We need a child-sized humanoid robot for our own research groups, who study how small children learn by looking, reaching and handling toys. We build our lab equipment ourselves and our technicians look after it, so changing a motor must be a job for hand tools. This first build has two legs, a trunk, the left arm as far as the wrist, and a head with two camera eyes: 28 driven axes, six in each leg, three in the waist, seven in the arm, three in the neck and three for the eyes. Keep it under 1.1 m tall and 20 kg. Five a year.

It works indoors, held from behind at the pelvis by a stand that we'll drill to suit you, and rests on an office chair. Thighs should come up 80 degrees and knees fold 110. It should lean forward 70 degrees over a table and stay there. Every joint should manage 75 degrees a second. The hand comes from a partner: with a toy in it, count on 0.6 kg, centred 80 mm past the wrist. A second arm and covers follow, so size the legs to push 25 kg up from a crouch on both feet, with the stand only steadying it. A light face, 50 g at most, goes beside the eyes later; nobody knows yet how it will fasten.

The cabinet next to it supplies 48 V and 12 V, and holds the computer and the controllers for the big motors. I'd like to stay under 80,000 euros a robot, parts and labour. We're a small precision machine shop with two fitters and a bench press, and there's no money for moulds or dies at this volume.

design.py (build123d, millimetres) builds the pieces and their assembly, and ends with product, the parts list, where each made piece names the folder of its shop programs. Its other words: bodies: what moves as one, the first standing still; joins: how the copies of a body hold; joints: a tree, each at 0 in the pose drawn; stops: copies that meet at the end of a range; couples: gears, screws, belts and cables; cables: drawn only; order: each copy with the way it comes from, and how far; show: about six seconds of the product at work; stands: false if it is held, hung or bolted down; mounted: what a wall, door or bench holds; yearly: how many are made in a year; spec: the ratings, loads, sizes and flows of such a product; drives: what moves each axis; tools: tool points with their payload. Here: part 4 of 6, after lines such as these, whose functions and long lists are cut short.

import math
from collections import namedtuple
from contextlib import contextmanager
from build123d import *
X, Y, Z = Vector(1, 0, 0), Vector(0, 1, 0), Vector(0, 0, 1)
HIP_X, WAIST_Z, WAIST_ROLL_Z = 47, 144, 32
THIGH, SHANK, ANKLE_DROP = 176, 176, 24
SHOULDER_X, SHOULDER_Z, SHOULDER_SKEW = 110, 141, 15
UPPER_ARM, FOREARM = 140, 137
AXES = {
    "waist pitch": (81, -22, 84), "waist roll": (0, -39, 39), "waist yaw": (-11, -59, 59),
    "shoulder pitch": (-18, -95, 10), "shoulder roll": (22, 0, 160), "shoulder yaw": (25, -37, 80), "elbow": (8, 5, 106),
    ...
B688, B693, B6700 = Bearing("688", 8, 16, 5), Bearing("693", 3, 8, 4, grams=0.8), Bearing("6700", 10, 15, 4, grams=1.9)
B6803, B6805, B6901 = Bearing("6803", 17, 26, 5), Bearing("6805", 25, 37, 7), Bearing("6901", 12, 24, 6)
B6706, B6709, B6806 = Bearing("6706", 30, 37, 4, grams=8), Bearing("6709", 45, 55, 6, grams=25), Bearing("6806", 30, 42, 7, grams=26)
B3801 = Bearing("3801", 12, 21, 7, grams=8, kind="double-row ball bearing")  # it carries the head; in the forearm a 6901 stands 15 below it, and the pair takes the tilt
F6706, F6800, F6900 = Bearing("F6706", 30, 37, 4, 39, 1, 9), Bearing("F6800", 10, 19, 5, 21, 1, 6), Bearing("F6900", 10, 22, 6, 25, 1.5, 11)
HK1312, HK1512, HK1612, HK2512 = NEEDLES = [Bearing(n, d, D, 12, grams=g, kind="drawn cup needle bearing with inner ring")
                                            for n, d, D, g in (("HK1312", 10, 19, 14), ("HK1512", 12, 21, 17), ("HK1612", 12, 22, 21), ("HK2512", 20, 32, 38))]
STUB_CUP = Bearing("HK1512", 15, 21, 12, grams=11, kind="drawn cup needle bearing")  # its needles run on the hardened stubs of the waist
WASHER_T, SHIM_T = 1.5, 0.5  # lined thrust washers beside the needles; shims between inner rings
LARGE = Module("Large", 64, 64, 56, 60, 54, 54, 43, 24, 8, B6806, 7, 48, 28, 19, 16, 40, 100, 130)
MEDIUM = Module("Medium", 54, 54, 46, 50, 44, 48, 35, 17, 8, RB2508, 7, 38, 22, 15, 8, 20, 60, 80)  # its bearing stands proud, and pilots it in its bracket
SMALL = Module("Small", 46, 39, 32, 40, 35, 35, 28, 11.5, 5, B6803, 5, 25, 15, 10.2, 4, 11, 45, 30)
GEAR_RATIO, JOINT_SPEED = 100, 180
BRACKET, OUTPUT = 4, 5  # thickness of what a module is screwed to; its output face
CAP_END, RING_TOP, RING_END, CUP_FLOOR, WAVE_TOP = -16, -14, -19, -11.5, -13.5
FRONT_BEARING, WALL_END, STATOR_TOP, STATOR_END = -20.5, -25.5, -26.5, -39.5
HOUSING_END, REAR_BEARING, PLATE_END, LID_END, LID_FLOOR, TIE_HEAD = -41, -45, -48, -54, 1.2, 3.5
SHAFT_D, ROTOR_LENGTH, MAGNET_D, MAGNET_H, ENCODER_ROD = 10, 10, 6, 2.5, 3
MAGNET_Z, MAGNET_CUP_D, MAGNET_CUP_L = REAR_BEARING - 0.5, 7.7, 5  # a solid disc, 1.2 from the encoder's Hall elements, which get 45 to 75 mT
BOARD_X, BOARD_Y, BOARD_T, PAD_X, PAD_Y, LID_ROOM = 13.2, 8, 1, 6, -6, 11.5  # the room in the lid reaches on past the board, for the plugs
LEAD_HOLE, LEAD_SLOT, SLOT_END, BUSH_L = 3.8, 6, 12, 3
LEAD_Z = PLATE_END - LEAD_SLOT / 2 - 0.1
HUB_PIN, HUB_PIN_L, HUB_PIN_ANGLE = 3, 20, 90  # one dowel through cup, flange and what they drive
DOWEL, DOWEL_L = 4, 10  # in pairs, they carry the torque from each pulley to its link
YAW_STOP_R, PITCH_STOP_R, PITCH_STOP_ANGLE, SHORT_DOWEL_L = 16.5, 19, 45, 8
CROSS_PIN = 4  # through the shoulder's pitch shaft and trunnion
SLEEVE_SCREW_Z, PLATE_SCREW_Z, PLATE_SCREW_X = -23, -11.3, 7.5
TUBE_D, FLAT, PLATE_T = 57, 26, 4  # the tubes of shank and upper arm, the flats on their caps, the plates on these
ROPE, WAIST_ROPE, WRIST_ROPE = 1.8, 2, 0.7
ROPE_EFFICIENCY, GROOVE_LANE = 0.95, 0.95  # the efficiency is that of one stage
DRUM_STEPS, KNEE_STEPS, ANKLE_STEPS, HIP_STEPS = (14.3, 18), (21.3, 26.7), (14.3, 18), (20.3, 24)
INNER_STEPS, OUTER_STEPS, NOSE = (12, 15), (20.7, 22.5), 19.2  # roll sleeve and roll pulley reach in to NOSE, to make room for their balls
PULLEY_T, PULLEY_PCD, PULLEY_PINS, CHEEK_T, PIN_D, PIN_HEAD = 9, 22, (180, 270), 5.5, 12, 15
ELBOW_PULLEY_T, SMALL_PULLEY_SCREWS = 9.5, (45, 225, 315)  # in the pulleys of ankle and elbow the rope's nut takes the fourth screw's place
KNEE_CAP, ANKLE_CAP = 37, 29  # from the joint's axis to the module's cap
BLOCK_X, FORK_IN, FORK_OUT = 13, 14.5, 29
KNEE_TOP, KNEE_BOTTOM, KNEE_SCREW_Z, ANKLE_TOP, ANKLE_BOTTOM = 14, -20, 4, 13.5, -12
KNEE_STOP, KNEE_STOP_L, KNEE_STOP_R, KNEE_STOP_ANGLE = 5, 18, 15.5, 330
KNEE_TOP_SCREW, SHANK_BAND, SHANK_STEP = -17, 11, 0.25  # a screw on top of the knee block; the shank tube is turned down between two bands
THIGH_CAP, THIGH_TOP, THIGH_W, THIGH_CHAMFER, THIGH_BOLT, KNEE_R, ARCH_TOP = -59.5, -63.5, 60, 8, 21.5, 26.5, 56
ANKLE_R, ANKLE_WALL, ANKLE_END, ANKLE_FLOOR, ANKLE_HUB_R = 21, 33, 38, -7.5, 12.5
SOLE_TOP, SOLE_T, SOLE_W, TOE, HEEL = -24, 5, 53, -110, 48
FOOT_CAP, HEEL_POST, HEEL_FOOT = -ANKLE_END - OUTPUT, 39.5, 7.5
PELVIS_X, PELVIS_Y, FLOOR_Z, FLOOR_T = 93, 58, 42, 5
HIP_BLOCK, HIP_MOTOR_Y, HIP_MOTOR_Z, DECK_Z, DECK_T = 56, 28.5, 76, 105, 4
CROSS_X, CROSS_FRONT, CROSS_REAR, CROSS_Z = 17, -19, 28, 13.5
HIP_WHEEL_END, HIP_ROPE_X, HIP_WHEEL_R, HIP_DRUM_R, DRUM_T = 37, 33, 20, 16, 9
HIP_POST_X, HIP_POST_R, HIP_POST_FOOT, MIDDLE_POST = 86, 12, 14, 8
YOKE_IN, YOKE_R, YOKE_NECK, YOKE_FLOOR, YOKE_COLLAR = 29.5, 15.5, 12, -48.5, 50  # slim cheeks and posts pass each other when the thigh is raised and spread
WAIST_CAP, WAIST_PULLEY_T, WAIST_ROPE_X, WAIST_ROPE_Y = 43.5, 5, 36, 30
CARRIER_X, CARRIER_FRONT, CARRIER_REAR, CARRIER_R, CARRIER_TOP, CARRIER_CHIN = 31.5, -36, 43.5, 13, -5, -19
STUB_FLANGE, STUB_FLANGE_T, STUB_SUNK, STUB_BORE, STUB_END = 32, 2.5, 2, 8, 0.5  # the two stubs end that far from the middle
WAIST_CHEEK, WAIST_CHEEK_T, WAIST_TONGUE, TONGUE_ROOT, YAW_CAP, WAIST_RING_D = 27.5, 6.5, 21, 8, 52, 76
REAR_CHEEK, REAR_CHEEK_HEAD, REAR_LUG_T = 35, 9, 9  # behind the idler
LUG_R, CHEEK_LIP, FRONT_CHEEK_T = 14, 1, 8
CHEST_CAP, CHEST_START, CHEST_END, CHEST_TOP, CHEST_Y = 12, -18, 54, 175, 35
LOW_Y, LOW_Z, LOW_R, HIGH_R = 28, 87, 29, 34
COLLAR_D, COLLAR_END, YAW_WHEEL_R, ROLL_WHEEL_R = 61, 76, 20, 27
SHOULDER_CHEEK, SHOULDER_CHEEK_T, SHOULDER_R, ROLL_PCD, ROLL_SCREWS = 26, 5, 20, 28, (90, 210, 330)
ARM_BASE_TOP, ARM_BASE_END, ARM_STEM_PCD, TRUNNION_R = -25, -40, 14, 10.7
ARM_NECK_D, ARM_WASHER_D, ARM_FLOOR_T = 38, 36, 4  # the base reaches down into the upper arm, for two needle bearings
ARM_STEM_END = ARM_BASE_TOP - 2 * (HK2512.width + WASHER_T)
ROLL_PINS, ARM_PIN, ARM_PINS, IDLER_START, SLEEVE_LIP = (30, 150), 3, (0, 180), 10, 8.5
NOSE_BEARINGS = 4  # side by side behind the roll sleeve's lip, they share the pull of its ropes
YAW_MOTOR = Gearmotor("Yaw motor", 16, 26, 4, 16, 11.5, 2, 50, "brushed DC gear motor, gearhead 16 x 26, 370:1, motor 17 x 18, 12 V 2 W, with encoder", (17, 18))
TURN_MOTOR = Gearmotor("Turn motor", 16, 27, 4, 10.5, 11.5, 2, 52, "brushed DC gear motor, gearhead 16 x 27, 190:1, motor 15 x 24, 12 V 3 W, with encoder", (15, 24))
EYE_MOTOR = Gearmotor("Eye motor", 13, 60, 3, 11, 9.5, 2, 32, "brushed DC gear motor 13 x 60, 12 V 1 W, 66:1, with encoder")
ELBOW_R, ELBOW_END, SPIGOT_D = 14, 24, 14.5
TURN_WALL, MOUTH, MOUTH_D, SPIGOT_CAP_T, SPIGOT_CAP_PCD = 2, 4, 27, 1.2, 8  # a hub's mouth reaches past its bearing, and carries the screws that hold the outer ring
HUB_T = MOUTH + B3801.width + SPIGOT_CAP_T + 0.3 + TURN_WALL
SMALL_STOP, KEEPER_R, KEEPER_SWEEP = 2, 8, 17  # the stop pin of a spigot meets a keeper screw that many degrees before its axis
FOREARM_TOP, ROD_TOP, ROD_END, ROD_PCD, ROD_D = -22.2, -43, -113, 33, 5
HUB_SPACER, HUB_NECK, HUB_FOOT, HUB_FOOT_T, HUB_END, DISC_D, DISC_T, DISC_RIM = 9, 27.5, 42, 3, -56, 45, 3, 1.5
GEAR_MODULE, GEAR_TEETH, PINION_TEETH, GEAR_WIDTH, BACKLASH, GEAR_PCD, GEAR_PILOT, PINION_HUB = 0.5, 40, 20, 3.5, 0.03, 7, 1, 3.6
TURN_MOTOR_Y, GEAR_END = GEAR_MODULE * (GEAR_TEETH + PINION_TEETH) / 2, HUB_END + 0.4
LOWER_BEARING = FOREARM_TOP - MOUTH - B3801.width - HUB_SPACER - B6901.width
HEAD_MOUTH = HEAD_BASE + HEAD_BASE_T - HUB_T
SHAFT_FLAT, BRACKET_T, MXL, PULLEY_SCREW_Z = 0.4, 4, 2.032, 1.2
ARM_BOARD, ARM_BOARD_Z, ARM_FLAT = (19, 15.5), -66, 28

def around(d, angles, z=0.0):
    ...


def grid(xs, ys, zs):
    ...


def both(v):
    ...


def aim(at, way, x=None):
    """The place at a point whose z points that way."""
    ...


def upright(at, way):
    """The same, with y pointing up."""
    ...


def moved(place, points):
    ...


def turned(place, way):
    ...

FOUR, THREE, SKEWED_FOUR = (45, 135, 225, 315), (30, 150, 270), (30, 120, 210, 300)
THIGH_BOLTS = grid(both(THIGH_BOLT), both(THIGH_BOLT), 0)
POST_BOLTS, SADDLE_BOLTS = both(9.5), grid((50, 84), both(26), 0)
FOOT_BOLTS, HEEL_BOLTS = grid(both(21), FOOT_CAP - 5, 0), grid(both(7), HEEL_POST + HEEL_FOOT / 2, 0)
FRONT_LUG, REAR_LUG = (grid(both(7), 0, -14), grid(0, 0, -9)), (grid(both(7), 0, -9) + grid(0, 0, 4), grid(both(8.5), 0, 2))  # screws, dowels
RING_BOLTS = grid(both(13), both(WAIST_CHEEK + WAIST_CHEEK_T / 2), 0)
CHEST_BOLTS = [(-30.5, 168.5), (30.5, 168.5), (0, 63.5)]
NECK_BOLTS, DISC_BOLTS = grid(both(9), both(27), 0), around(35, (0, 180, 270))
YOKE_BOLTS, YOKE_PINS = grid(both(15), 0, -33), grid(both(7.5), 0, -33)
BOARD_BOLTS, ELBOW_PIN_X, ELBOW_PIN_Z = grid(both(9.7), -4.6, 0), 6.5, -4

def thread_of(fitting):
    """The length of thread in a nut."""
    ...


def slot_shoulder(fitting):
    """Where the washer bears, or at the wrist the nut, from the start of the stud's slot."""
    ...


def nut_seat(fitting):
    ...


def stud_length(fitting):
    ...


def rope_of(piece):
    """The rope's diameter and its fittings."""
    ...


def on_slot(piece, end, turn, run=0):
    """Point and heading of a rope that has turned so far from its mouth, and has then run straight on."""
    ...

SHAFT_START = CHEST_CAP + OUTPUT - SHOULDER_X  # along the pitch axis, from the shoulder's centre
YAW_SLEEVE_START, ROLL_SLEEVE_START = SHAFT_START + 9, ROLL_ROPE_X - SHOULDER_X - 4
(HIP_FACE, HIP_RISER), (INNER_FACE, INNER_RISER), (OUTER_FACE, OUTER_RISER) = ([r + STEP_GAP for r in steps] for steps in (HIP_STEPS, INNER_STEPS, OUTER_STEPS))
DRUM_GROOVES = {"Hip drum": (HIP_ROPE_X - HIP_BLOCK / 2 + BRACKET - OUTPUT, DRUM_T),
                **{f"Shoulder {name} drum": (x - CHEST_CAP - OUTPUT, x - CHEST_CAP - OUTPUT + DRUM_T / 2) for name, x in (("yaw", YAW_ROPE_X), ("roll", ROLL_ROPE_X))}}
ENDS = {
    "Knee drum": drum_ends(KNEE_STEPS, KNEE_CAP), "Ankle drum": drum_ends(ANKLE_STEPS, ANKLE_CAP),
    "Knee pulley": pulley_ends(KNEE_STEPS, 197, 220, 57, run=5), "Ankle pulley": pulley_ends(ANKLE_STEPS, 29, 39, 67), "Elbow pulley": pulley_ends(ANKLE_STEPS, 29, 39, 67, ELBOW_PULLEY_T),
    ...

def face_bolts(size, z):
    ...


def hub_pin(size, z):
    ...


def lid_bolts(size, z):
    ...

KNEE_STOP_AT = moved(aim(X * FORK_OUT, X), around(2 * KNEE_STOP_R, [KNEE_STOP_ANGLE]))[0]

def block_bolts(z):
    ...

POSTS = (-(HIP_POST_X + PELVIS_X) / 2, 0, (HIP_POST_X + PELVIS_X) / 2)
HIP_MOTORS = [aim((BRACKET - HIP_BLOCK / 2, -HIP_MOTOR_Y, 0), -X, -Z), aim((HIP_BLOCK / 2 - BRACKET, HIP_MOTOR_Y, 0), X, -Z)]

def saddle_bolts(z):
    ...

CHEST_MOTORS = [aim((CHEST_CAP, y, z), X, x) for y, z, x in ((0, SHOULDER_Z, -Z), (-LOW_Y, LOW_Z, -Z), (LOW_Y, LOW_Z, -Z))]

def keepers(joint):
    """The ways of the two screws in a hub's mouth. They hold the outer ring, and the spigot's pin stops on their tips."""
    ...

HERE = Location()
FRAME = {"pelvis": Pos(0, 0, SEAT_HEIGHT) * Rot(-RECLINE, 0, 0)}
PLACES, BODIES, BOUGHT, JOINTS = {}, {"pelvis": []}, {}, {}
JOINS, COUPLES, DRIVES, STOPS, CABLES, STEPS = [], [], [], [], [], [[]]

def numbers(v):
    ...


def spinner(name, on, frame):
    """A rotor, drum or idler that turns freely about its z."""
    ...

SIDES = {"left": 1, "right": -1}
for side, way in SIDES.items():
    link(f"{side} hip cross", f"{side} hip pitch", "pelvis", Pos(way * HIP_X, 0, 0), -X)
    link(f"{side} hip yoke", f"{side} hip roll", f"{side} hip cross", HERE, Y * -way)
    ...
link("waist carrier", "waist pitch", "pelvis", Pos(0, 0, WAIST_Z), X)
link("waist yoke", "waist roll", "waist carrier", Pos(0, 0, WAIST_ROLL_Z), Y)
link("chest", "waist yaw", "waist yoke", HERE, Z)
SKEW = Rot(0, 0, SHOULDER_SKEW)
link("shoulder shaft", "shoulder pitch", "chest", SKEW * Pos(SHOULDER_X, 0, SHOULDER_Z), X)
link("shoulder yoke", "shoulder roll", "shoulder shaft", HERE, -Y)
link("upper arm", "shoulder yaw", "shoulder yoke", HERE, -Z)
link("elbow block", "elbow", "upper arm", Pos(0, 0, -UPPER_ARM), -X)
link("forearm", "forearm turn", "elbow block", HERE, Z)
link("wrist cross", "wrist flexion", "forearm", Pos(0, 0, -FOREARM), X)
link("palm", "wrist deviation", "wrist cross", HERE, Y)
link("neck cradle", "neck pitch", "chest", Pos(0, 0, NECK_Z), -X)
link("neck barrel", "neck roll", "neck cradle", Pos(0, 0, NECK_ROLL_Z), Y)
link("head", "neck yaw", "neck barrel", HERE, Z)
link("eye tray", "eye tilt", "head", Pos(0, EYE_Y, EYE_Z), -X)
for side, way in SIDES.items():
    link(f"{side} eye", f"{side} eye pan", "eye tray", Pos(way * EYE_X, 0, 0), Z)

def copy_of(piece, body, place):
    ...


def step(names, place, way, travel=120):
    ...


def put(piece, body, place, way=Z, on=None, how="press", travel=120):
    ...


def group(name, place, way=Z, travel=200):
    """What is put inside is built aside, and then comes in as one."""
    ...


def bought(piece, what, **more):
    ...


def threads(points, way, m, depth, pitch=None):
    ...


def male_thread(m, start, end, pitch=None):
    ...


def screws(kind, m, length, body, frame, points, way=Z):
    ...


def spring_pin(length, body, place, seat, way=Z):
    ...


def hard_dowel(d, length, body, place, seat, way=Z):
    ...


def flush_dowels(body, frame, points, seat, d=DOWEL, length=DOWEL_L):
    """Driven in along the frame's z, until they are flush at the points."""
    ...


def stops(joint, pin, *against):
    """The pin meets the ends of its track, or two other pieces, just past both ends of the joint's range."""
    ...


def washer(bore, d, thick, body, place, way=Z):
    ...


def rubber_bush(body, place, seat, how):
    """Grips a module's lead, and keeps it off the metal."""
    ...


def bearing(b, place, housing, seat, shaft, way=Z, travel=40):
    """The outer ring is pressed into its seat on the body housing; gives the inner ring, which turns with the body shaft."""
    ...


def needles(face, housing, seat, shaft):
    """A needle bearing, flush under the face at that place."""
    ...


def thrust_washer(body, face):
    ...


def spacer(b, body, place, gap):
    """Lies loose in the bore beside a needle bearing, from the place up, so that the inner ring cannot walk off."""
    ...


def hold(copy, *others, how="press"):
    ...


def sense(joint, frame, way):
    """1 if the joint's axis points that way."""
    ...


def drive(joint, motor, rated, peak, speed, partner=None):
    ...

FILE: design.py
def module(name, size, host, frame, output, cap=None, clocked=None, axial=False):
    """Builds a drive module on the body host. Its flange belongs to the body output, and lies at the place clocked; its lead leaves sideways, or axially. Gives stator and rotor."""
    rotor, n, clocked = spinner(f"{name} rotor", host, frame), size.name, clocked or frame
    motor = f"frameless brushless motor {size.stator} x 13, 48 V, {size.peak / 70:.2f} N m peak, with Hall sensors"
    gear = f"strain wave gear set, flat, ring {size.ring}, {GEAR_RATIO}:1, {size.peak} N m peak"
    steel = lambda grams, finish="steel": {"material": "alloy steel 42CrMo4", "grams": round(grams), "finish": finish}
    with group(f"{name} module", frame, -Z):
        housing = put(f"{n} motor housing", host, frame)
        front = bearing(B688, frame * Pos(0, 0, WALL_END), host, housing, rotor, -Z)
        stator = put(bought(f"{n} stator", motor, **steel(0.75 * size.motor_grams, "copper")), host, frame, -Z, housing, "glue")
        with group(f"{name} shaft", frame, -Z):
            shaft = put("Rotor shaft", rotor, frame)
            magnets = put(bought(f"{n} rotor", motor, **steel(0.25 * size.motor_grams, "blackened steel")), rotor, frame, Z, shaft, "glue")
        with group(f"{name} bearing plate", frame, -Z):
            plate = put(f"{n} bearing plate", host, frame)
            rear = bearing(B6700, frame * Pos(0, 0, REAR_BEARING), host, plate, rotor)
            put(bought("Lead bush", "nylon sleeve 3 x 3.7 x 8", material="PA6", finish="white plastic"), host, frame * Pos(0, -size.wire_r, PLATE_END), -Z, plate, "glue", 15)
        hold(shaft, front, rear)
        wave = put(bought(f"{n} wave generator", gear, **steel(0.4 * size.gear_grams)), rotor, frame, Z, shaft, "glue")
        put(bought(f"{n} circular spline", gear, **steel(0.45 * size.gear_grams)), host, frame)
        holes = threads(around(size.hub_pcd, FOUR, -size.sunk), Z, 3, -CUP_FLOOR - size.sunk)
        cup = put(bought(f"{n} flexspline", gear, threads=holes, **steel(0.15 * size.gear_grams)), output, clocked)
        # Flange and dowel are pressed while the cap is open behind: an anvil backs the inner ring, then the flange. Dowel and pilot then slide into the flexspline.
        with group(f"{name} cap", frame):
            ring = bearing(size.bearing, frame * Pos(0, 0, -size.sunk), host, put(cap or f"{n} bearing cap", host, frame), output)
            flange = put(f"{n} output flange", output, clocked, Z, ring)
            hard_dowel(HUB_PIN, HUB_PIN_L, output, clocked * Pos(hub_pin(size, CUP_FLOOR + 0.5)[0]), flange)
        if size is MEDIUM:
            screws("cap", 3, 35, host, frame, around(size.ring_pcd, FOUR, PLATE_END + TIE_HEAD), -Z)
        rod = put("Encoder rod", output, clocked, Z, flange, "glue")
        magnet = bought("Encoder magnet", f"disc magnet {MAGNET_D} x {MAGNET_H}, NdFeB, magnetised across", material="mild steel S235", grams=0.5, finish="nickel")
        holder = put("Magnet cup", output, clocked, -Z, rod, "glue", 20)
        put(magnet, output, clocked * Pos(0, 0, MAGNET_Z), -Z, holder, "glue", 20)
        put("Encoder board", host, frame * Pos(0, 0, PLATE_END - BOARD_T), -Z)
        screws("cap", 2, 5, host, frame * Pos(0, 0, PLATE_END - BOARD_T), BOARD_BOLTS, -Z)
        lid = put(f"{n} lid", host, frame, -Z)
        rubber_bush(host, frame * (aim((0, SLOT_END, LID_END + 2), -Z) if axial else aim((0, SLOT_END + 2, LEAD_Z), Y)), lid, "glue")
        screws("sunk", 3, 20, host, frame, lid_bolts(size, LID_END), -Z)
    joint, outward = next((j["name"], 1 if j["moves"] == output else -1) for j in JOINTS.values() if {j["on"], j["moves"]} == {host, output})
    COUPLES.append({"follows": rotor, "drive": joint, "ratio": -GEAR_RATIO * outward * sense(joint, frame, Z), "between": [wave, cup], "unit": True})
    MODULES[name] = (size, host, frame, axial)
    return [stator, magnets]


MODULES = {}


def bolt_module(size, host, frame):
    screws("sunk", 3, 12 if size is MEDIUM else 30, host, frame, face_bolts(size, BRACKET))


def bolt_output(size, output, frame, seat=4, kind="cap", length=20):
    screws(kind, 3, length, output, frame, around(size.hub_pcd, FOUR, OUTPUT + seat))


def on_output(piece, size, output, frame):
    """Screws a drum to a module's output."""
    drum, name = with_rope_ends(piece, output, frame * Pos(0, 0, OUTPUT))
    bolt_output(size, output, frame)
    return drum, name


def pivot(piece, body, place, cheek, *rings):
    hold(put(piece, body, place, Z, cheek, travel=30), *rings, how="glue")  # with retaining compound, which the puller breaks


def cable(d, finish, stations):
    """Through stations of (body, frame, point, direction)."""
    CABLES.append({"d": d, "finish": finish, "through": [[body, numbers((frame * Pos(p)).position), numbers(turned(frame, Vector(way).normalized()))] for body, frame, p, way in stations]})


Pulley = namedtuple("Pulley", "piece body place")


def off_middle(joint):
    """How far the seated pose lies from the middle of the range, where each pulley has its x toward its mate."""
    seated, least, most = AXES[joint]
    return seated - (least + most) / 2


def facing(frame, way, angle=0):
    """The place on a frame's z whose x points that way, turned on by an angle."""
    return aim(frame.position, turned(frame, Z), way) * Rot(0, 0, angle)


def rope_ends(piece, body, place):
    """Lays the balls, studs, washers and nuts of its ropes into a pulley."""
    d, fitting = rope_of(piece)
    swaged = lambda size, length: {"material": "stainless steel 316", "grams": round(0.005 * size * size * length, 2), "finish": "stainless steel"}
    for end in ENDS[piece]:
        way, along = turned(place, Z if end.face > end.z else -Z), lambda run: place * aim(*on_slot(piece, end, end.turn, end.run + run), Z)
        if end.stud:
            m, pitch, thread, long = fitting.m, fitting.pitch, thread_of(fitting), stud_length(fitting)
            hard, grade = ({"material": "stainless steel 420"}, ", hardened to 45 HRC") if fitting.washer else ({}, "")
            stud = bought(f"Rope stud M{m}", f"swaged rope terminal, shank {fitting.flats} x {fitting.grip}, square over {fitting.square}, thread M{m} x {pitch}, {long - fitting.grip:g} long",
                          threads=male_thread(m, fitting.grip, long, pitch), **swaged(fitting.flats, long))
            nut = bought(f"Rope nut M{m}", f"sleeve nut M{m} x {pitch} with hexagon socket, {fitting.nut} x {thread + fitting.socket:g}{grade}",
                         threads=threads([Vector()], -Z, m, thread, pitch), **swaged(fitting.nut, thread / 2) | hard)
            with group(f"rope end {len(PLACES.get(stud, []))} M{m}", HERE, way, 15):
                put(stud, body, along(fitting.slack))
                if fitting.washer:
                    what = f"square washer of the rope terminal M{m}, {fitting.seat} x {fitting.nut} x {fitting.washer}{grade}"
                    put(bought(f"Rope washer M{m}", what, **swaged(fitting.seat, fitting.washer) | hard), body, along(slot_shoulder(fitting)), travel=12)
                put(nut, body, along(nut_seat(fitting)), travel=12)
        else:
            size, long = end.ball or fitting.ball, (end.ball or fitting.ball) + fitting.shank
            name, what = (f"Rope stop {size}x{long:g}", f"swaged rope stop {size} x {long:g}") if fitting.shank else (f"Rope ball {size}", f"swaged rope ball {size}")
            step([copy_of(bought(name, what, **swaged(size, long)), body, Pos(way * min(0, abs(end.face - end.z) - size / 2)) * along(-0.1))], HERE, way, 15)
    return Pulley(piece, body, place)


def with_rope_ends(piece, body, place, way=Z):
    """Puts a pulley on with its ropes laid in. Gives the pulley and its copy."""
    with group(f"{body}, {piece.lower()}", place, way, 120):
        name = put(piece, body, place)
        pulley = rope_ends(piece, body, place)
    return pulley, name


def helix(carrier, pulley, start, heading, goal, least=0, anchored=False):
    """Stations of a rope round a pulley, from start to goal. Those where it runs on and off stay with the carrier."""
    p, q = moved(pulley.place.inverse(), (start, goal))
    hand = math.copysign(1, p.cross(turned(pulley.place.inverse(), heading)).Z)
    (first, r), last = (math.degrees(math.atan2(p.Y, p.X)), math.hypot(p.X, p.Y)), math.degrees(math.atan2(q.Y, q.X))
    wrap = (hand * (last - first) - least) % 360 + least
    count = math.ceil(wrap / 50)
    shares = [(k / count, first + hand * wrap * k / count) for k in range(count + 1)]
    return [(carrier if t < 0.5 or (t == 1 and not anchored) else pulley.body, pulley.place, around(2 * r, [angle], p.Z + (q.Z - p.Z) * t)[0], around(2 * hand, [angle + 90])[0]) for t, angle in shares]


def to_anchor(carrier, pulley, start, heading, least=0):
    """Round a pulley to the nearest anchor for that radius and hand, and along its slot into the ball or stud."""
    (d, fitting), p, runs = rope_of(pulley.piece), moved(pulley.place.inverse(), [start])[0], []
    hand = math.copysign(1, p.cross(turned(pulley.place.inverse(), heading)).Z)
    for end in (end for end in ENDS[pulley.piece] if end.hand == hand and abs(math.hypot(p.X, p.Y) - end.r - d / 2) < 0.1):
        run = helix(carrier, pulley, start, heading, moved(pulley.place, [on_slot(pulley.piece, end, 0)[0]])[0], least, True)
        straight = end.run + (fitting.slack + fitting.grip / 2 if end.stud else 0)
        runs.append(run + [(pulley.body, pulley.place, *on_slot(pulley.piece, end, *at)) for at in ((end.turn / 2,), (end.turn,), *[(end.turn, straight)] * (straight > 0))])
    return min(runs, key=len)


def rope(d, back, *onward):
    """From the anchor at the end of the run back, and on through the other runs."""
    stations = [(body, frame, p, -way) for body, frame, p, way in back[::-1]]
    for run in onward:
        joined = (moved(run[0][1], [run[0][2]])[0] - moved(stations[-1][1], [stations[-1][2]])[0]).length < 0.01
        stations[len(stations) - joined:] = run
    cable(d, "stainless steel", stations)


def pinches(frame, a, b, steps, mates, d=ROPE):
    """For each step of two pulleys whose axes a and b meet at the frame's origin: where its rope passes over, and which way."""
    return [(moved(frame, [a * (big + d / 2) + b * (r + d / 2)])[0], turned(frame, a.cross(b) * hand)) for hand, r, big in zip((1, -1), steps, mates)]


def step_ratio(steps):
    return (steps[0] + ROPE / 2) / (DRUM_STEPS[0] + ROPE / 2)


def groove_ratio(wheel):
    return (wheel + ROPE / 2) / (HIP_DRUM_R + ROPE / 2)


def stepped_ropes(carrier, frame, a, b, steps, mates, first, second, d=ROPE):
    """Two ropes, one on each step, from the pulley first on axis a to the pulley second on axis b."""
    for at, way in pinches(frame, a, b, steps, mates, d):
        rope(d, to_anchor(carrier, first, at, -way), to_anchor(carrier, second, at, way))


def plain_ropes(carrier, drum, wheel, wheel_r):
    """Two ropes, side by side in their grooves, from a drum to a wheel on a parallel axis."""
    axis, r, big = turned(drum.place, Z), HIP_DRUM_R + ROPE / 2, wheel_r + ROPE / 2
    centre = drum.place.position + axis * DRUM_GROOVES[drum.piece][0]
    run = wheel.place.position - centre
    run -= axis * run.dot(axis)
    lean = (big - r) / run.length
    for hand in (1, -1):
        out = run.normalized().cross(axis) * hand * math.sqrt(1 - lean ** 2) - run.normalized() * lean
        a, b = (p + out * radius + axis * hand * GROOVE_LANE for p, radius in ((centre, r), (centre + run, big)))
        rope(ROPE, to_anchor(carrier, drum, a, a - b, least=150), to_anchor(carrier, wheel, b, b - a))


def roped(follower, driver, ratio):
    # A drum of hip, waist, shoulder or wrist turns with the sum of two or three joints; a couple names one, and the drive's "with" the other
    COUPLES.append({"follows": follower, "drive": driver, "ratio": round(ratio, 4), "cable": True})


def gearmotor(motor, host, frame, output, shaft_frame, wall):
    """Screws a gearmotor to a wall of the body host. Gives case and shaft."""
    holes, grams = threads(around(motor.pcd, (0, 180)), Z, motor.m, 5), round(0.006 * motor.shaft ** 2 * (motor.reach + 6), 1)
    case = copy_of(bought(motor.name, motor.label, material="mild steel S235", grams=round(motor.grams - grams, 1), finish="dark grey paint" if motor is EYE_MOTOR else "steel", threads=holes), host, frame)
    shaft = copy_of(bought(f"{motor.name} shaft", motor.label, material="stainless steel 303", grams=grams, finish="steel"), output, shaft_frame)
    step([case, shaft], frame, -Z, 80)
    screws("sunk", motor.m, 8 if wall > 3 else 6, host, frame, around(motor.pcd, (0, 180), wall))
    return [case, shaft]


def set_screw(m, length, body, frame, z, flat, way=Y):
    screws("set", m, length, body, frame, [Z * z + way * (flat + length)], way)


# ======== Pelvis, with the hips' differentials
def spaced_bearings(spacer, body, seat, frame, low, high):
    """Two bearings for the hip axle, with a spacer between their inner rings."""
    bearing(F6900, frame * aim(Z * low, -Z), body, seat, "pelvis")
    put(spacer, "pelvis", frame * Pos(0, 0, (low + high) / 2), travel=40)
    bearing(F6900, frame * Pos(0, 0, high), body, seat, "pelvis")


def build_pelvis():
    base, crosses, ratio, axle = FRAME["pelvis"], {}, groove_ratio(HIP_WHEEL_R), aim((0, 0, 0), X, -Z)
    floor = put("Pelvis floor", "pelvis", base)

    def post(piece, x, way):
        put(piece, "pelvis", base * Pos(x, 0, 0), way)
        flush_dowels("pelvis", base, grid(x, 0, FLOOR_Z + FLOOR_T), floor)
        screws("sunk", 3, 12, "pelvis", base, grid(x, POST_BOLTS, FLOOR_Z + FLOOR_T))

    post("Middle hip post", 0, -Z)
    put("Hip axle", "pelvis", base * axle, travel=200)
    set_screw(4, 8, "pelvis", base * axle, 0, F6900.bore / 2 - 0.5, X)
    for side, way in SIDES.items():
        cross, yoke, seat = f"{side} hip cross", f"{side} hip yoke", base * Pos(way * HIP_X, 0, HIP_MOTOR_Z) * Rot(0, 90 - 90 * way, 0)
        motors, wheels, stages = [], [], []
        for name, out in (("inner", -way), ("outer", way)):
            stages.append((name, out, turned(base, Vector(0, out * way * HIP_MOTOR_Y, HIP_MOTOR_Z)), -out * off_middle(f"{side} hip pitch") - way * off_middle(f"{side} hip roll")))
        # Wheel, cross and wheel slide onto the axle; shims keep their inner rings apart, and the outer post closes the stack.
        shim = lambda x: washer(F6900.bore, F6900.bore + 2, SHIM_T, "pelvis", base * aim(X * way * x, X * way))
        for name, out, toward, angle in stages:
            frame = facing(FRAME[cross] * aim((0, 0, 0), X * out), toward, angle)
            wheel = spinner(f"{side} {name} hip wheel", cross, frame)
            shim(MIDDLE_POST if name == "inner" else HIP_X + CROSS_X + F6900.lip)
            with group(wheel, base, X * way):
                spaced_bearings("Wheel spacer", wheel, put("Hip wheel", wheel, frame), frame, HIP_FACE, HIP_WHEEL_END)
                wheels.append(rope_ends("Hip wheel", wheel, frame))
            shim(HIP_X - HIP_FACE + F6900.lip if name == "inner" else HIP_POST_X - SHIM_T)
            if name == "inner":
                with group(cross, base, X * way):
                    part = put("Hip cross", cross, FRAME[cross])
                    spaced_bearings("Cross spacer", cross, part, FRAME[cross] * aim((0, 0, 0), X), -CROSS_X, CROSS_X)
                    rings = [needles(FRAME[cross] * aim(Y * CROSS_FRONT, -Y), cross, part, yoke), bearing(F6800, FRAME[cross] * aim(Y * CROSS_REAR, Y), cross, part, yoke)]
        post("Outer hip post", way * POSTS[-1], X * way)
        with group(f"{side} hip block", base):
            put("Hip block", "pelvis", seat)
            for (name, out, toward, angle), place, wheel in zip(stages, HIP_MOTORS, wheels):
                clocked = facing(seat * place, -toward, angle * ratio + 90)
                drum = spinner(f"{side} {name} hip drum", "pelvis", clocked)
                motors.append(module(f"{side} {name} hip", MEDIUM, "pelvis", seat * place, drum, clocked=clocked, axial=True))
                bolt_module(MEDIUM, "pelvis", seat * place)
                plain_ropes("pelvis", on_output("Hip drum", MEDIUM, drum, clocked)[0], wheel, HIP_WHEEL_R)
                roped(drum, wheel.body, ratio)
        crosses[side], gain = (rings, wheels), 2 * ratio * ROPE_EFFICIENCY ** 2
        for joint, partner, motor in (("pitch", "roll", motors[0]), ("roll", "pitch", motors[1])):
            drive(f"{side} hip {joint}", motor, MEDIUM.rated * gain, MEDIUM.peak * gain, JOINT_SPEED / ratio, f"{side} hip {partner}")
    screws("sunk", 4, 12, "pelvis", base, block_bolts(FLOOR_Z), -Z)
    return crosses


# ======== A leg, from the foot up
def rope_module(name, joint, host, frame, centre, piece, steps, outward):
    """A module in a tube cap, with the stepped drum for the joint at the place centre. outward is -1 if the host is the link that this joint moves."""
    ratio = step_ratio(steps) * sense(joint, centre, -X) * outward
    clocked = facing(frame, turned(centre, -X), ratio * off_middle(joint))
    drum = spinner(f"{name} drum", host, clocked)
    motor = module(name, MEDIUM, host, frame, drum, "Tube cap", clocked)
    put("Bearing ring", host, frame)
    bolt_module(MEDIUM, host, frame)
    roped(drum, joint, ratio)
    drive(joint, motor, *(torque * abs(ratio) * ROPE_EFFICIENCY for torque in (MEDIUM.rated, MEDIUM.peak)), JOINT_SPEED / abs(ratio))
    return on_output(piece, MEDIUM, drum, clocked)[0]


def sleeve_screws(body, frame):
    for s in (-1, 1):
        screws("button", 3, 6, body, frame, [Vector(s * TUBE_D / 2, 0, SLEEVE_SCREW_Z)], X * s)


def joint_pulley(piece, body, frame):
    """Puts the pulley of a knee or ankle beside its block."""
    thrust_washer(body, frame * aim(X * -BLOCK_X, -X))
    return with_rope_ends(piece, body, frame * aim(X * -FORK_IN, -X))[0]


def fasten_pulley(body, face, cheek, ring, bolts=FOUR):
    """Pin, dowels and screws, through a cheek whose outer face lies at that place."""
    pivot("Pulley pin", body, face, cheek, ring)
    flush_dowels(body, face, around(PULLEY_PCD, PULLEY_PINS), cheek)
    screws("sunk", 3, 12, body, face, around(PULLEY_PCD, bolts))


def pin_fork(body, frame, fork, rings, bolts=FOUR):
    fasten_pulley(body, frame * aim(X * -FORK_OUT, -X), fork, rings[0], bolts)
    pivot("Long pivot pin", body, frame * aim(X * FORK_OUT, X), fork, rings[1])


def yaw_stop(joint, body, cap, seat, track_in, way):
    """The pin stands down into the track, to just above the bearing of the module whose cap lies at that place."""
    stops(joint, hard_dowel(DOWEL, SHORT_DOWEL_L, body, cap * Pos(0, -YAW_STOP_R, 1.6), seat, way), track_in)


def build_leg(side, cross_rings, wheels):
    cross, yoke, thigh, shank, ankle, foot = (f"{side} {part}" for part in ("hip cross", "hip yoke", "thigh", "shank", "ankle", "foot"))
    knee, low, rings, drums, blocks = FRAME[shank], FRAME[shank] * Pos(0, 0, -SHANK), {}, {}, {}
    thrust_washer(yoke, FRAME[yoke] * aim(Y * CROSS_FRONT, -Y))
    pulley = with_rope_ends("Hip pulley", yoke, FRAME[yoke] * aim(Y * -HIP_FACE, -Y) * Rot(0, 0, 45 - 45 * SIDES[side]))[0]
    for wheel, out in zip(wheels, (-SIDES[side], SIDES[side])):
        stepped_ropes(cross, FRAME[cross], X * out, -Y, HIP_STEPS, HIP_STEPS, wheel, pulley)
        roped(wheel.body, f"{side} hip roll", -SIDES[side])
    with group(f"{side} leg", FRAME[yoke], -Z):
        put("Shank tube", shank, knee * Pos(0, 0, (ANKLE_CAP - KNEE_CAP - SHANK) / 2) * Rot(0, 0, 90))
        for name, joint, frame, way, cap, screw, steps, other in (("knee", "knee", knee, Z, KNEE_CAP, KNEE_SCREW_Z, KNEE_STEPS, thigh), ("ankle", "ankle pitch", low, -Z, ANKLE_CAP, 0, ANKLE_STEPS, ankle)):
            seat, piece = frame * aim(way * -cap, way, X.cross(way) * SIDES[side]), name.capitalize()
            with group(f"{side} {name} drive", seat):
                drums[name] = rope_module(f"{side} {name}", f"{side} {joint}", shank, seat, frame, f"{piece} drum", steps, -way.Z)
            sleeve_screws(shank, seat)
            with group(f"{side} {name} block", frame, way):
                part = blocks[name] = put(f"{piece} block", shank, frame)
                rings[name] = [needles(frame * aim(X * -BLOCK_X, -X), shank, part, other)]
                spacer(HK1312, shank, frame * aim(X * (HK1312.width - BLOCK_X), X), 2 * BLOCK_X - HK1312.width - F6800.width + F6800.lip)
                rings[name].append(bearing(F6800, frame * aim(X * BLOCK_X, X), shank, part, other))
            for s in (-1, 1):
                plate = frame * aim(Y * s * FLAT, Y * s, way.cross(Y * s))
                put(f"{piece} plate", shank, plate)
                screws("sunk", 3, 10, shank, plate, grid(both(PLATE_SCREW_X), (screw, PLATE_SCREW_Z - cap), PLATE_T))
        screws("button", 3, 6, shank, knee, [Vector(0, KNEE_TOP_SCREW, KNEE_TOP)])
        stepped_ropes(shank, low, Z, -X, DRUM_STEPS, ANKLE_STEPS, drums["ankle"], joint_pulley("Ankle pulley", ankle, FRAME[ankle]))
        with group(f"{side} foot", FRAME[ankle], -Z):
            saddle = FRAME[foot] * upright(Y * FOOT_CAP, Y)
            put("Foot saddle", foot, saddle)
            drive(f"{side} ankle roll", module(f"{side} foot", SMALL, foot, saddle, ankle), SMALL.rated, SMALL.peak, JOINT_SPEED)
            bolt_module(SMALL, foot, saddle)
            fork, roll = put("Ankle fork", ankle, FRAME[ankle], Y), FRAME[ankle] * Pos(0, 0, -ANKLE_DROP)
            bolt_output(SMALL, ankle, saddle, ANKLE_END - ANKLE_WALL)
            heel = bearing(F6800, roll * aim(Y * ANKLE_END, Y), ankle, fork, foot)
            with group(f"{side} sole", FRAME[foot], -Z):
                put("Sole", foot, FRAME[foot])
                post = put("Heel post", foot, FRAME[foot])
                screws("sunk", 3, 12, foot, FRAME[foot] * Pos(0, 0, SOLE_TOP - SOLE_T), HEEL_BOLTS, -Z)
            screws("sunk", 3, 10, foot, FRAME[foot] * Pos(0, 0, SOLE_TOP - SOLE_T), FOOT_BOLTS, -Z)
            pivot("Short pivot pin", foot, FRAME[foot] * aim(Y * (HEEL_POST + CHEEK_T), Y), post, heel)
        pin_fork(ankle, FRAME[ankle], fork, rings["ankle"], SMALL_PULLEY_SCREWS)
        seat, lower = FRAME[thigh] * Pos(0, 0, THIGH_CAP), FRAME[thigh] * Pos(0, 0, -THIGH)
        stepped_ropes(shank, knee, -Z, -X, DRUM_STEPS, KNEE_STEPS, drums["knee"], joint_pulley("Knee pulley", thigh, lower))
        with group(f"{side} thigh", lower):
            flange, top = put("Thigh flange", thigh, seat), FRAME[yoke] * Pos(0, 0, THIGH_CAP)
            drive(f"{side} hip yaw", module(f"{side} thigh", MEDIUM, thigh, seat, yoke, clocked=top), MEDIUM.rated, MEDIUM.peak, JOINT_SPEED)
            bolt_module(MEDIUM, thigh, seat)
            fork = put("Thigh", thigh, lower, -Z)
            screws("sunk", 3, 16, thigh, seat * Pos(0, 0, BRACKET), THIGH_BOLTS)
            rubber_bush(thigh, seat * aim((0, MEDIUM.od / 2 + 0.3, LEAD_Z), Y), fork, "press")
            part = put("Hip yoke", yoke, FRAME[yoke])
            bolt_output(MEDIUM, yoke, top, YOKE_FLOOR - THIGH_CAP - OUTPUT, "sunk", 22)
            yaw_stop(f"{side} hip yaw", yoke, top, part, flange, Z)
        pin_fork(thigh, lower, fork, rings["knee"])
        stops(f"{side} knee", hard_dowel(KNEE_STOP, KNEE_STOP_L, thigh, lower * aim(KNEE_STOP_AT - X * KNEE_STOP_L, X), fork), blocks["knee"])
    fasten_pulley(yoke, FRAME[yoke] * aim(Y * -(YOKE_IN + CHEEK_T), -Y), part, cross_rings[0])
    pivot("Short pivot pin", yoke, FRAME[yoke] * aim(Y * (YOKE_IN + CHEEK_T), Y), part, cross_rings[1])


# ======== Waist
def build_waist():
    """Each waist pulley pulls its side of the front cheek down; behind, one rope joins the two over the idler. Turning together they pitch, turning apart they roll. Gives the ring."""
    base, carrier, yoke = FRAME["pelvis"], FRAME["waist carrier"], FRAME["waist yoke"]
    seat, motors, pulleys = yoke * Pos(0, 0, YAW_CAP) * Rot(0, 0, 90), [], {}
    front, rear = yoke * upright(Y * -WAIST_CHEEK, -Y), yoke * upright(Y * REAR_CHEEK, Y)
    with group("waist", base):
        ring = put("Waist ring", "waist yoke", yoke * Pos(0, 0, YAW_CAP))
        drive("waist yaw", module("waist yaw", MEDIUM, "waist yoke", seat, "chest", clocked=FRAME["chest"] * SKEW * Pos(0, 0, YAW_CAP)), MEDIUM.rated, MEDIUM.peak, JOINT_SPEED)
        bolt_module(MEDIUM, "waist yoke", seat)
        with group("front waist cheek", yoke, -Z):
            front_ring = bearing(B6805, front * Pos(0, 0, CHEEK_LIP), "waist yoke", put("Waist cheek", "waist yoke", front), "waist carrier")
            cheek = rope_ends("Waist cheek", "waist yoke", front)
        with group("rear waist cheek", yoke, -Z):
            rear_ring = bearing(B6805, rear * Pos(0, 0, CHEEK_LIP), "waist yoke", put("Rear waist cheek", "waist yoke", rear), "waist carrier")
            washer(B6805.bore, B6805.bore + 3, WASHER_T, "waist carrier", rear * Pos(0, 0, CHEEK_LIP - WASHER_T), -Z)
        screws("sunk", 3, 16, "waist yoke", yoke * Pos(0, 0, YAW_CAP + BRACKET), RING_BOLTS)
        place = carrier * upright((0, WAIST_CHEEK, WAIST_ROLL_Z), Y)
        idler = Pulley("Waist idler", spinner("waist idler", "waist carrier", place), place)
        with group("waist idler", yoke, -Z):
            idler_ring = bearing(B6805, place, idler.body, put(*idler), "waist carrier")
        saddles = {way: base * upright((way * WAIST_CAP, 0, WAIST_Z), X * -way) for way in SIDES.values()}
        drums = {way: spinner(f"{side} waist pulley", "pelvis", facing(saddles[way], turned(carrier, Z))) for side, way in SIDES.items()}
        with group("waist carrier", carrier, -Z):
            part = put("Waist carrier", "waist carrier", carrier)
            cup = bought("Needle cup HK1512", f"{STUB_CUP.kind} {STUB_CUP.name}, {STUB_CUP.bore} x {STUB_CUP.od} x {STUB_CUP.width}", material="bearing steel 100Cr6", grams=STUB_CUP.grams, finish="steel")
            for s in (-1, 1):
                at = lambda x: carrier * aim(X * s * x, X * s)
                put(cup, "waist carrier", at(STUB_END), Z, part, travel=50)
                spacer(STUB_CUP, "waist carrier", at(STUB_END + STUB_CUP.width), CARRIER_X - STUB_END - 2 * STUB_CUP.width)
                put(cup, "waist carrier", at(CARRIER_X - STUB_CUP.width), Z, part, travel=50)
        for s, y, piece, thick, (bolts, pins), long, rings in ((-1, CARRIER_FRONT, "Waist lug", CHEEK_T, FRONT_LUG, DOWEL_L, [front_ring]), (1, CARRIER_REAR, "Rear waist lug", REAR_LUG_T, REAR_LUG, 16, [rear_ring, idler_ring])):
            part, face = put(piece, "waist carrier", carrier * upright((0, y, WAIST_ROLL_Z), Y * s)), carrier * upright(Y * (y + s * thick), Y * s)
            hold(part, *rings)
            flush_dowels("waist carrier", face, [Vector(p.X, p.Z) for p in pins], part, length=long)
            screws("sunk", 4, 15 + s, "waist carrier", face, [Vector(p.X, p.Z) for p in bolts])
        for side, way in SIDES.items():
            drum, frame = drums[way], saddles[way] * Rot(0, 0, 90 * way)
            washer(STUB_CUP.bore, 28, WASHER_T, drum, carrier * aim(X * way * CARRIER_X, X * way))
            with group(f"{side} waist drive", frame, -Z):
                put("Waist saddle", "pelvis", saddles[way])
                motors.append(module(f"{side} waist", LARGE, "pelvis", frame, drum, clocked=FRAME[drum], axial=True))
                bolt_module(LARGE, "pelvis", frame)
                pulleys[way] = with_rope_ends("Waist pulley", drum, FRAME[drum] * Pos(0, 0, OUTPUT))[0]
                put("Waist stub", drum, FRAME[drum] * Pos(0, 0, OUTPUT))
                bolt_output(LARGE, drum, FRAME[drum], WAIST_PULLEY_T - STUB_SUNK + STUB_FLANGE_T, "sunk", 22)
            joint, partner = ("waist pitch", "waist roll")[::way]
            roped(drum, joint, -1 if way > 0 else -WAIST_ROPE_X / WAIST_ROPE_Y)
            drive(joint, motors[-1], 2 * LARGE.rated * ROPE_EFFICIENCY, 2 * LARGE.peak * ROPE_EFFICIENCY, 120, partner)
        put("Pelvis deck", "pelvis", base, -Z)
        screws("sunk", 4, 12, "pelvis", base, saddle_bolts(DECK_Z), -Z)
    screws("sunk", 4, 12, "pelvis", base, block_bolts(DECK_Z + DECK_T))
    up, tangent = turned(carrier, Z), lambda way, s, z: moved(carrier, [Vector(way * WAIST_ROPE_X, s * WAIST_ROPE_Y, z)])[0]
    down = lambda way, s: to_anchor("waist carrier", pulleys[way], tangent(way, s, 0), -up)
    for way in SIDES.values():
        rope(WAIST_ROPE, down(way, -1), to_anchor("waist carrier", cheek, tangent(way, -1, WAIST_ROLL_Z), up))
    rope(WAIST_ROPE, down(1, 1), helix("waist carrier", idler, tangent(1, 1, WAIST_ROLL_Z), up, tangent(-1, 1, WAIST_ROLL_Z)), down(-1, 1))
    roped(idler.body, drums[-1], WAIST_ROPE_Y / WAIST_ROPE_X)
    return ring

# ======== Chest and shoulder
def build_chest(waist_ring):
    chest, shaft, motors = FRAME["chest"] * SKEW, FRAME["shoulder shaft"], {}
    with group("chest frame", chest):
        frame = put("Chest frame", "chest", chest)
        yaw_stop("waist yaw", "chest", chest * Pos(0, 0, YAW_CAP), frame, waist_ring, -Z)
    bolt_output(MEDIUM, "chest", chest * Pos(0, 0, YAW_CAP), OUTPUT, length=22)
    along, drums = shaft * aim((0, 0, 0), X, Z), {}
    pitch, yaw, roll = (off_middle(f"shoulder {name}") for name in ("pitch", "yaw", "roll"))
    stages = {"yaw": (YAW_WHEEL_R, -LOW_Y, pitch - roll - yaw), "roll": (ROLL_WHEEL_R, LOW_Y, pitch + roll)}
    toward = lambda y: turned(chest, Vector(0, y, LOW_Z - SHOULDER_Z))
    motor = module("shoulder pitch", LARGE, "chest", chest * CHEST_MOTORS[0], "shoulder shaft", clocked=along * Pos(0, 0, SHAFT_START - OUTPUT))
    bolt_module(LARGE, "chest", chest * CHEST_MOTORS[0])
    drive("shoulder pitch", motor, LARGE.rated, LARGE.peak, 120)
    for (name, (wheel, y, angle)), place in zip(stages.items(), CHEST_MOTORS[1:]):
        clocked, piece = facing(chest * place, -toward(y), angle * groove_ratio(wheel) + 90), f"Shoulder {name} drum"
        drum = spinner(piece.lower(), "chest", clocked)
        motors[name] = module(f"shoulder {name}", MEDIUM, "chest", chest * place, drum, clocked=clocked, axial=True)
        bolt_module(MEDIUM, "chest", chest * place)
        drums[name] = on_output(piece, MEDIUM, drum, clocked)[0]
    with group("pitch shaft", along):
        axle = put("Pitch shaft", "shoulder shaft", along)
        stops("shoulder pitch", hard_dowel(DOWEL, SHORT_DOWEL_L, "shoulder shaft", along * Pos(around(2 * PITCH_STOP_R, [PITCH_STOP_ANGLE], SHAFT_START - SHORT_DOWEL_L / 2)[0]), axle), frame)
    bolt_output(LARGE, "shoulder shaft", along * Pos(0, 0, SHAFT_START - OUTPUT))
    # Each sleeve's bearings go in from its wheel's end: (bearing, the z at which it stands).
    inside = {"yaw": [(HK1512, -INNER_FACE - SLEEVE_LIP), (HK1612, YAW_SLEEVE_START + HK1612.width)],
              "roll": [*((B6706, -NOSE - SLEEVE_LIP - k * B6706.width) for k in range(NOSE_BEARINGS)), (B6706, ROLL_SLEEVE_START + 2 * B6706.width - F6706.lip), (F6706, ROLL_SLEEVE_START)]}
    sleeves, carrier, body = {}, axle, "shoulder shaft"
    washer(HK1612.bore, 26, WASHER_T, body, along * Pos(0, 0, YAW_SLEEVE_START - WASHER_T))
    # The roll sleeve is pressed onto the yaw sleeve on the bench. The two cover the pitch shaft's screws, so they slide onto it afterwards, with retaining compound.
    with group("shoulder sleeves", along):
        for name, count, partner in (("yaw", 3, "roll"), ("roll", 2, "pitch")):
            wheel, y, angle = stages[name]
            place, ratio, piece = facing(along, toward(y), angle), groove_ratio(wheel), f"{name.capitalize()} sleeve"
            with group(spinner(piece.lower(), body, place), along):
                part = put(piece, piece.lower(), place)
                for b, z in inside[name]:
                    hold(carrier, bearing(b, along * aim(Z * z, -Z), piece.lower(), part, body, travel=70), how="glue" if carrier == axle else "press")
                    if b is HK1512:
                        spacer(b, body, along * aim(Z * (z - b.width), -Z), z - b.width - inside[name][1][1])
                sleeve = sleeves[name] = rope_ends(piece, piece.lower(), place)
            carrier, body = part, sleeve.body
            plain_ropes("chest", drums[name], sleeve, wheel)
            roped(drums[name].body, sleeve.body, ratio)
            drive(f"shoulder {name}", motors[name], *(torque * ratio * ROPE_EFFICIENCY ** count for torque in (MEDIUM.rated, MEDIUM.peak)), JOINT_SPEED / ratio, f"shoulder {partner}")
    with group("rope housing", chest, X):
        ring = bearing(B6709, chest * aim((COLLAR_END - B6709.width, 0, SHOULDER_Z), X), "chest", put("Rope housing", "chest", chest), "roll sleeve")
    hold(carrier, ring, how="glue")  # with retaining compound
    screws("sunk", 3, 12, "chest", chest, [Vector(CHEST_CAP + BRACKET + 5, y, z) for y, z in CHEST_BOLTS[:2]], X)
    screws("cap", 3, 30, "chest", chest, [Vector(CHEST_CAP + BRACKET + 26, *CHEST_BOLTS[2])], X)
    thrust_washer("shoulder shaft", along * Pos(0, 0, -INNER_FACE))
    trunnion = put("Trunnion", "shoulder shaft", shaft * upright((0, 0, 0), -Y), X, axle, "glue")  # with retaining compound, besides the cross pin
    hold(hard_dowel(CROSS_PIN, 20, "shoulder shaft", shaft * Pos(0, 0, -10), trunnion), axle)
    thrust_washer("shoulder shaft", shaft * aim(Y * (WASHER_T - NOSE), -Y))
    rear, idler_end = shaft * aim((0, 0, 0), Y), IDLER_START + HK1312.width
    idler, on_axle = spinner("shoulder idler", "shoulder shaft", rear), lambda d, thick, y: washer(HK1312.bore, d, thick, "shoulder shaft", rear * Pos(0, 0, y))
    on_axle(20, WASHER_T, IDLER_START - WASHER_T)
    with group(idler, rear):
        hold(trunnion, needles(rear * Pos(0, 0, idler_end), idler, put("Shoulder idler", idler, rear), "shoulder shaft"))
    on_axle(20, WASHER_T, idler_end)
    for k in (0, 1):
        on_axle(12, SHIM_T, idler_end + WASHER_T + k * SHIM_T)
    yoke, arm = FRAME["shoulder yoke"], FRAME["upper arm"]
    with group("arm", yoke, -Z):
        base = put("Arm base", "shoulder yoke", yoke)
        top, on_stem = ARM_BASE_TOP - HK2512.width, lambda d, z, way: washer(HK2512.bore, d, WASHER_T, "upper arm", arm * Pos(0, 0, z), way)
        rings = [bearing(HK2512, yoke * Pos(0, 0, top), "shoulder yoke", base, "upper arm")]
        on_stem(25, top - WASHER_T, -Z)
        rings.append(bearing(HK2512, yoke * Pos(0, 0, ARM_STEM_END + WASHER_T), "shoulder yoke", base, "upper arm", -Z))
        on_stem(ARM_WASHER_D, ARM_BASE_TOP, Z)
        with group("arm pulley", arm):
            stem = put("Arm pulley", "upper arm", arm)
            arm_pulley = rope_ends("Arm pulley", "upper arm", arm)
            flush_dowels("upper arm", arm * aim(Z * ARM_STEM_END, -Z), around(ARM_STEM_PCD, ARM_PINS, SHORT_DOWEL_L - DOWEL_L / 2), stem, ARM_PIN, SHORT_DOWEL_L)
        hold(stem, *rings)
        on_stem(ARM_WASHER_D, ARM_STEM_END, -Z)
        tube = put("Upper arm", "upper arm", arm, -Z)
        screws("sunk", 3, 12, "upper arm", arm, around(ARM_STEM_PCD, FOUR, ARM_STEM_END - ARM_FLOOR_T), -Z)
        put("Arm board", "upper arm", arm * upright((0, -ARM_FLAT, ARM_BOARD_Z), -Y), Z, tube, "glue")  # on insulating tape, which is left out
        rubber_bush("upper arm", arm * aim((0, MEDIUM.od / 2 + 0.1, ANKLE_CAP - UPPER_ARM - LEAD_Z), Y), tube, "press")
        build_elbow()
    for s in (-1, 1):
        place = yoke * upright(Y * s * SHOULDER_CHEEK, Y * s)
        face = place * Pos(0, 0, SHOULDER_CHEEK_T)
        with group(f"shoulder cheek {s + 2}", place):
            cheek = put("Shoulder cheek" if s < 0 else "Rear shoulder cheek", "shoulder yoke", place)
            if s < 0:
                roll_pulley, part = with_rope_ends("Roll pulley", "shoulder yoke", yoke * upright((0, 0, 0), -Y), -Z)
                flush_dowels("shoulder yoke", face, around(ROLL_PCD, ROLL_PINS), cheek)
                screws("sunk", 3, 10, "shoulder yoke", face, around(ROLL_PCD, ROLL_SCREWS))
                hold(trunnion, bearing(HK1312, yoke * aim(Y * -NOSE, -Y), "shoulder yoke", part, "shoulder shaft"))
            else:
                hold(trunnion, bearing(F6900, place * Rot(180, 0, 0), "shoulder yoke", cheek, "shoulder shaft"))
        flush_dowels("shoulder yoke", face, [Vector(p.X, p.Z) for p in YOKE_PINS if s < 0], cheek)
        screws("sunk", 3, 12, "shoulder yoke", yoke * Pos(0, s * (SHOULDER_CHEEK + SHOULDER_CHEEK_T), 0), YOKE_BOLTS, Y * s)
    front = shaft * aim(Y * -(NOSE + HK1312.width), -Y)
    put(bought("Wide washer M4", "wide washer ISO 7093, 4.3 x 12 x 1", material="stainless steel 304", grams=0.8, finish="stainless steel"), "shoulder shaft", front, travel=10)
    screws("button", 4, 8, "shoulder shaft", front, [Z])
    stepped_ropes("shoulder shaft", shaft, -X, -Y, OUTER_STEPS, OUTER_STEPS, sleeves["roll"], roll_pulley)
    roped("roll sleeve", "shoulder roll", 1)  # it runs on the yaw sleeve, but its ratio is against the pitch shaft
    # The yaw ropes run on over the idler, one each way round.
    for (at, way), (end, onward) in zip(pinches(shaft, -X, Y, INNER_STEPS, INNER_STEPS), pinches(yoke, Y, -Z, INNER_STEPS, INNER_STEPS)):
        rope(ROPE, to_anchor("shoulder shaft", sleeves["yaw"], at, -way), helix("shoulder shaft", Pulley("Shoulder idler", idler, rear), at, way, end), to_anchor("shoulder yoke", arm_pulley, end, -onward))
    roped("yaw sleeve", idler, 1)
    roped(idler, "shoulder yaw", -1)


def on_spigot(post, carrier, host, way, shoulder):
    """Puts the double-row bearing and the stop pin of a turning joint on the spigot of the copy post; gives the outer ring and the pin."""
    ring = bearing(B3801, FRAME[carrier] * aim(way * shoulder, way), host, None, carrier)
    hold(post, ring)
    return ring.replace("inner", "outer"), spring_pin(8, carrier, FRAME[carrier] * aim(way * (shoulder - 1.5) - Y * (YAW_MOTOR.shaft / 2 + 0.2), -Y), post)


def keeper_screws(joint, pin, host, way, shoulder):
    stops(joint, pin, *(screws("set", 3, 5, host, FRAME[host], [way * (shoulder - 1.5) + out * (KEEPER_R + 5)], out)[0] for out in keepers(joint)[::-1]))


@contextmanager
def neck_yaw(post, ring, pin):
    """The cap goes onto the spigot of the copy post, which has its bearing and stop pin; then the head base with its motor, and all that is put inside, comes over them."""
    frame, shoulder, face = FRAME["neck barrel"], HEAD_MOUTH + MOUTH, aim(Z * (HEAD_MOUTH + HUB_T), -Z, -X)
    put("Spigot cap", "neck barrel", frame * Pos(0, 0, shoulder + B3801.width))
    screws("sunk", 1.6, 5, "neck barrel", frame, around(SPIGOT_CAP_PCD, (0, 180), shoulder + B3801.width + SPIGOT_CAP_T))
    with group("head", frame):
        hold(put("Head base", "head", FRAME["head"]), ring)
        motor = gearmotor(YAW_MOTOR, "head", FRAME["head"] * face, "neck barrel", frame * face, TURN_WALL)
        yield
    drive("neck yaw", motor, 0.5, 1, 120)
    hold(post, motor[1], how="glue")  # with retaining compound, besides the set screw
    set_screw(3, 5, "neck barrel", frame, HEAD_MOUTH, YAW_MOTOR.shaft / 2 - SHAFT_FLAT)
    keeper_screws("neck yaw", pin, "head", Z, shoulder)


# ======== Elbow, forearm and wrist
def build_elbow():
    centre, elbow = FRAME["upper arm"] * Pos(0, 0, -UPPER_ARM), FRAME["elbow block"]
    seat, face = centre * aim(Z * ANKLE_CAP, -Z, -X), elbow * aim(X * -FORK_IN, -X)
    with group("elbow drive", seat):
        drum = rope_module("elbow", "elbow", "upper arm", seat, centre, "Ankle drum", ANKLE_STEPS, 1)
    sleeve_screws("upper arm", seat)
    with group("elbow", centre, -Z):
        part = put("Elbow block", "elbow block", elbow)
        axle = put("Elbow axle", "elbow block", elbow * aim((0, 0, 0), X), Z, part)
        flush_dowels("elbow block", face, around(PULLEY_PCD, PULLEY_PINS, DOWEL_L / 2), part)
        pulley = with_rope_ends("Elbow pulley", "elbow block", face)[0]
        screws("sunk", 3, 16, "elbow block", face, around(PULLEY_PCD, SMALL_PULLEY_SCREWS, ELBOW_PULLEY_T))
        build_forearm(part)
        build_wrist()
    for s in (-1, 1):
        place = centre * upright(X * s * FLAT, X * s)
        with group(f"elbow cheek {s + 2}", place):
            cheek = put("Elbow cheek", "upper arm", place)
            hold(axle, bearing(F6900, place * Rot(180, 0, 0), "upper arm", cheek, "elbow block"))
        flush_dowels("upper arm", place, grid(both(ELBOW_PIN_X), ANKLE_CAP - ELBOW_PIN_Z, PLATE_T), cheek, length=SHORT_DOWEL_L)
        screws("sunk", 3, 10, "upper arm", place, grid(both(PLATE_SCREW_X), ANKLE_CAP - PLATE_SCREW_Z, PLATE_T))
    stepped_ropes("upper arm", centre, Z, -X, DRUM_STEPS, ANKLE_STEPS, drum, pulley)


def build_forearm(post):
    """The hub goes over the upper bearing; lower bearing, gear and turn motor follow from below, between the tie rods."""
    elbow, forearm, shoulder = FRAME["elbow block"], FRAME["forearm"], MOUTH - FOREARM_TOP
    ring, pin = on_spigot(post, "elbow block", "forearm", -Z, shoulder)
    with group("forearm", forearm, -Z):
        hub = put("Forearm hub", "forearm", forearm)
        for p in around(ROD_PCD, FOUR):
            put("Tie rod", "forearm", forearm * Pos(p), -Z)
        screws("cap", 3, 10, "forearm", forearm, around(ROD_PCD, FOUR, ROD_TOP + 5))
    hold(hub, ring)
    keeper_screws("forearm turn", pin, "forearm", -Z, shoulder)
    washer(B6901.bore, SPIGOT_D, HUB_SPACER, "elbow block", elbow * Pos(0, 0, LOWER_BEARING + B6901.width), -Z)
    hold(post, bearing(B6901, elbow * Pos(0, 0, LOWER_BEARING), "forearm", hub, "elbow block", -Z, 80))
    gear = put("Turn gear", "elbow block", elbow, -Z)
    hold(gear, spring_pin(10, "elbow block", elbow * Pos(around(GEAR_PCD, [90], GEAR_END + 0.4)[0]), post, -Z))
    screws("sunk", 2, 12, "elbow block", elbow, around(GEAR_PCD, (0, 180), GEAR_END), -Z)
    axle, face = forearm * Pos(0, TURN_MOTOR_Y, 0), Pos(0, 0, HUB_END - DISC_T)
    clocked = axle * Rot(0, 0, 180 / PINION_TEETH)
    body = spinner("forearm pinion", "forearm", clocked)
    with group("forearm drive", forearm, -Z):
        put("Motor disc", "forearm", forearm)
        motor = gearmotor(TURN_MOTOR, "forearm", axle * face, body, clocked * face, DISC_T)
        pinion = put("Turn pinion", body, clocked, Z, motor[1], "glue", 20)  # with retaining compound, besides the set screw: 3.6 MPa at peak torque on 74 mm2, where it bears 20
        set_screw(2, 3, body, clocked, GEAR_END + GEAR_WIDTH + PINION_HUB / 2, TURN_MOTOR.shaft / 2 - SHAFT_FLAT)
    screws("sunk", 2, 6, "forearm", forearm * face, DISC_BOLTS, -Z)
    COUPLES.append({"follows": body, "drive": "forearm turn", "ratio": GEAR_TEETH / PINION_TEETH, "between": [pinion, gear]})
    drive("forearm turn", motor, 0.5, 1, 120)  # the gearmotor gives 0.27 and 0.53 N m
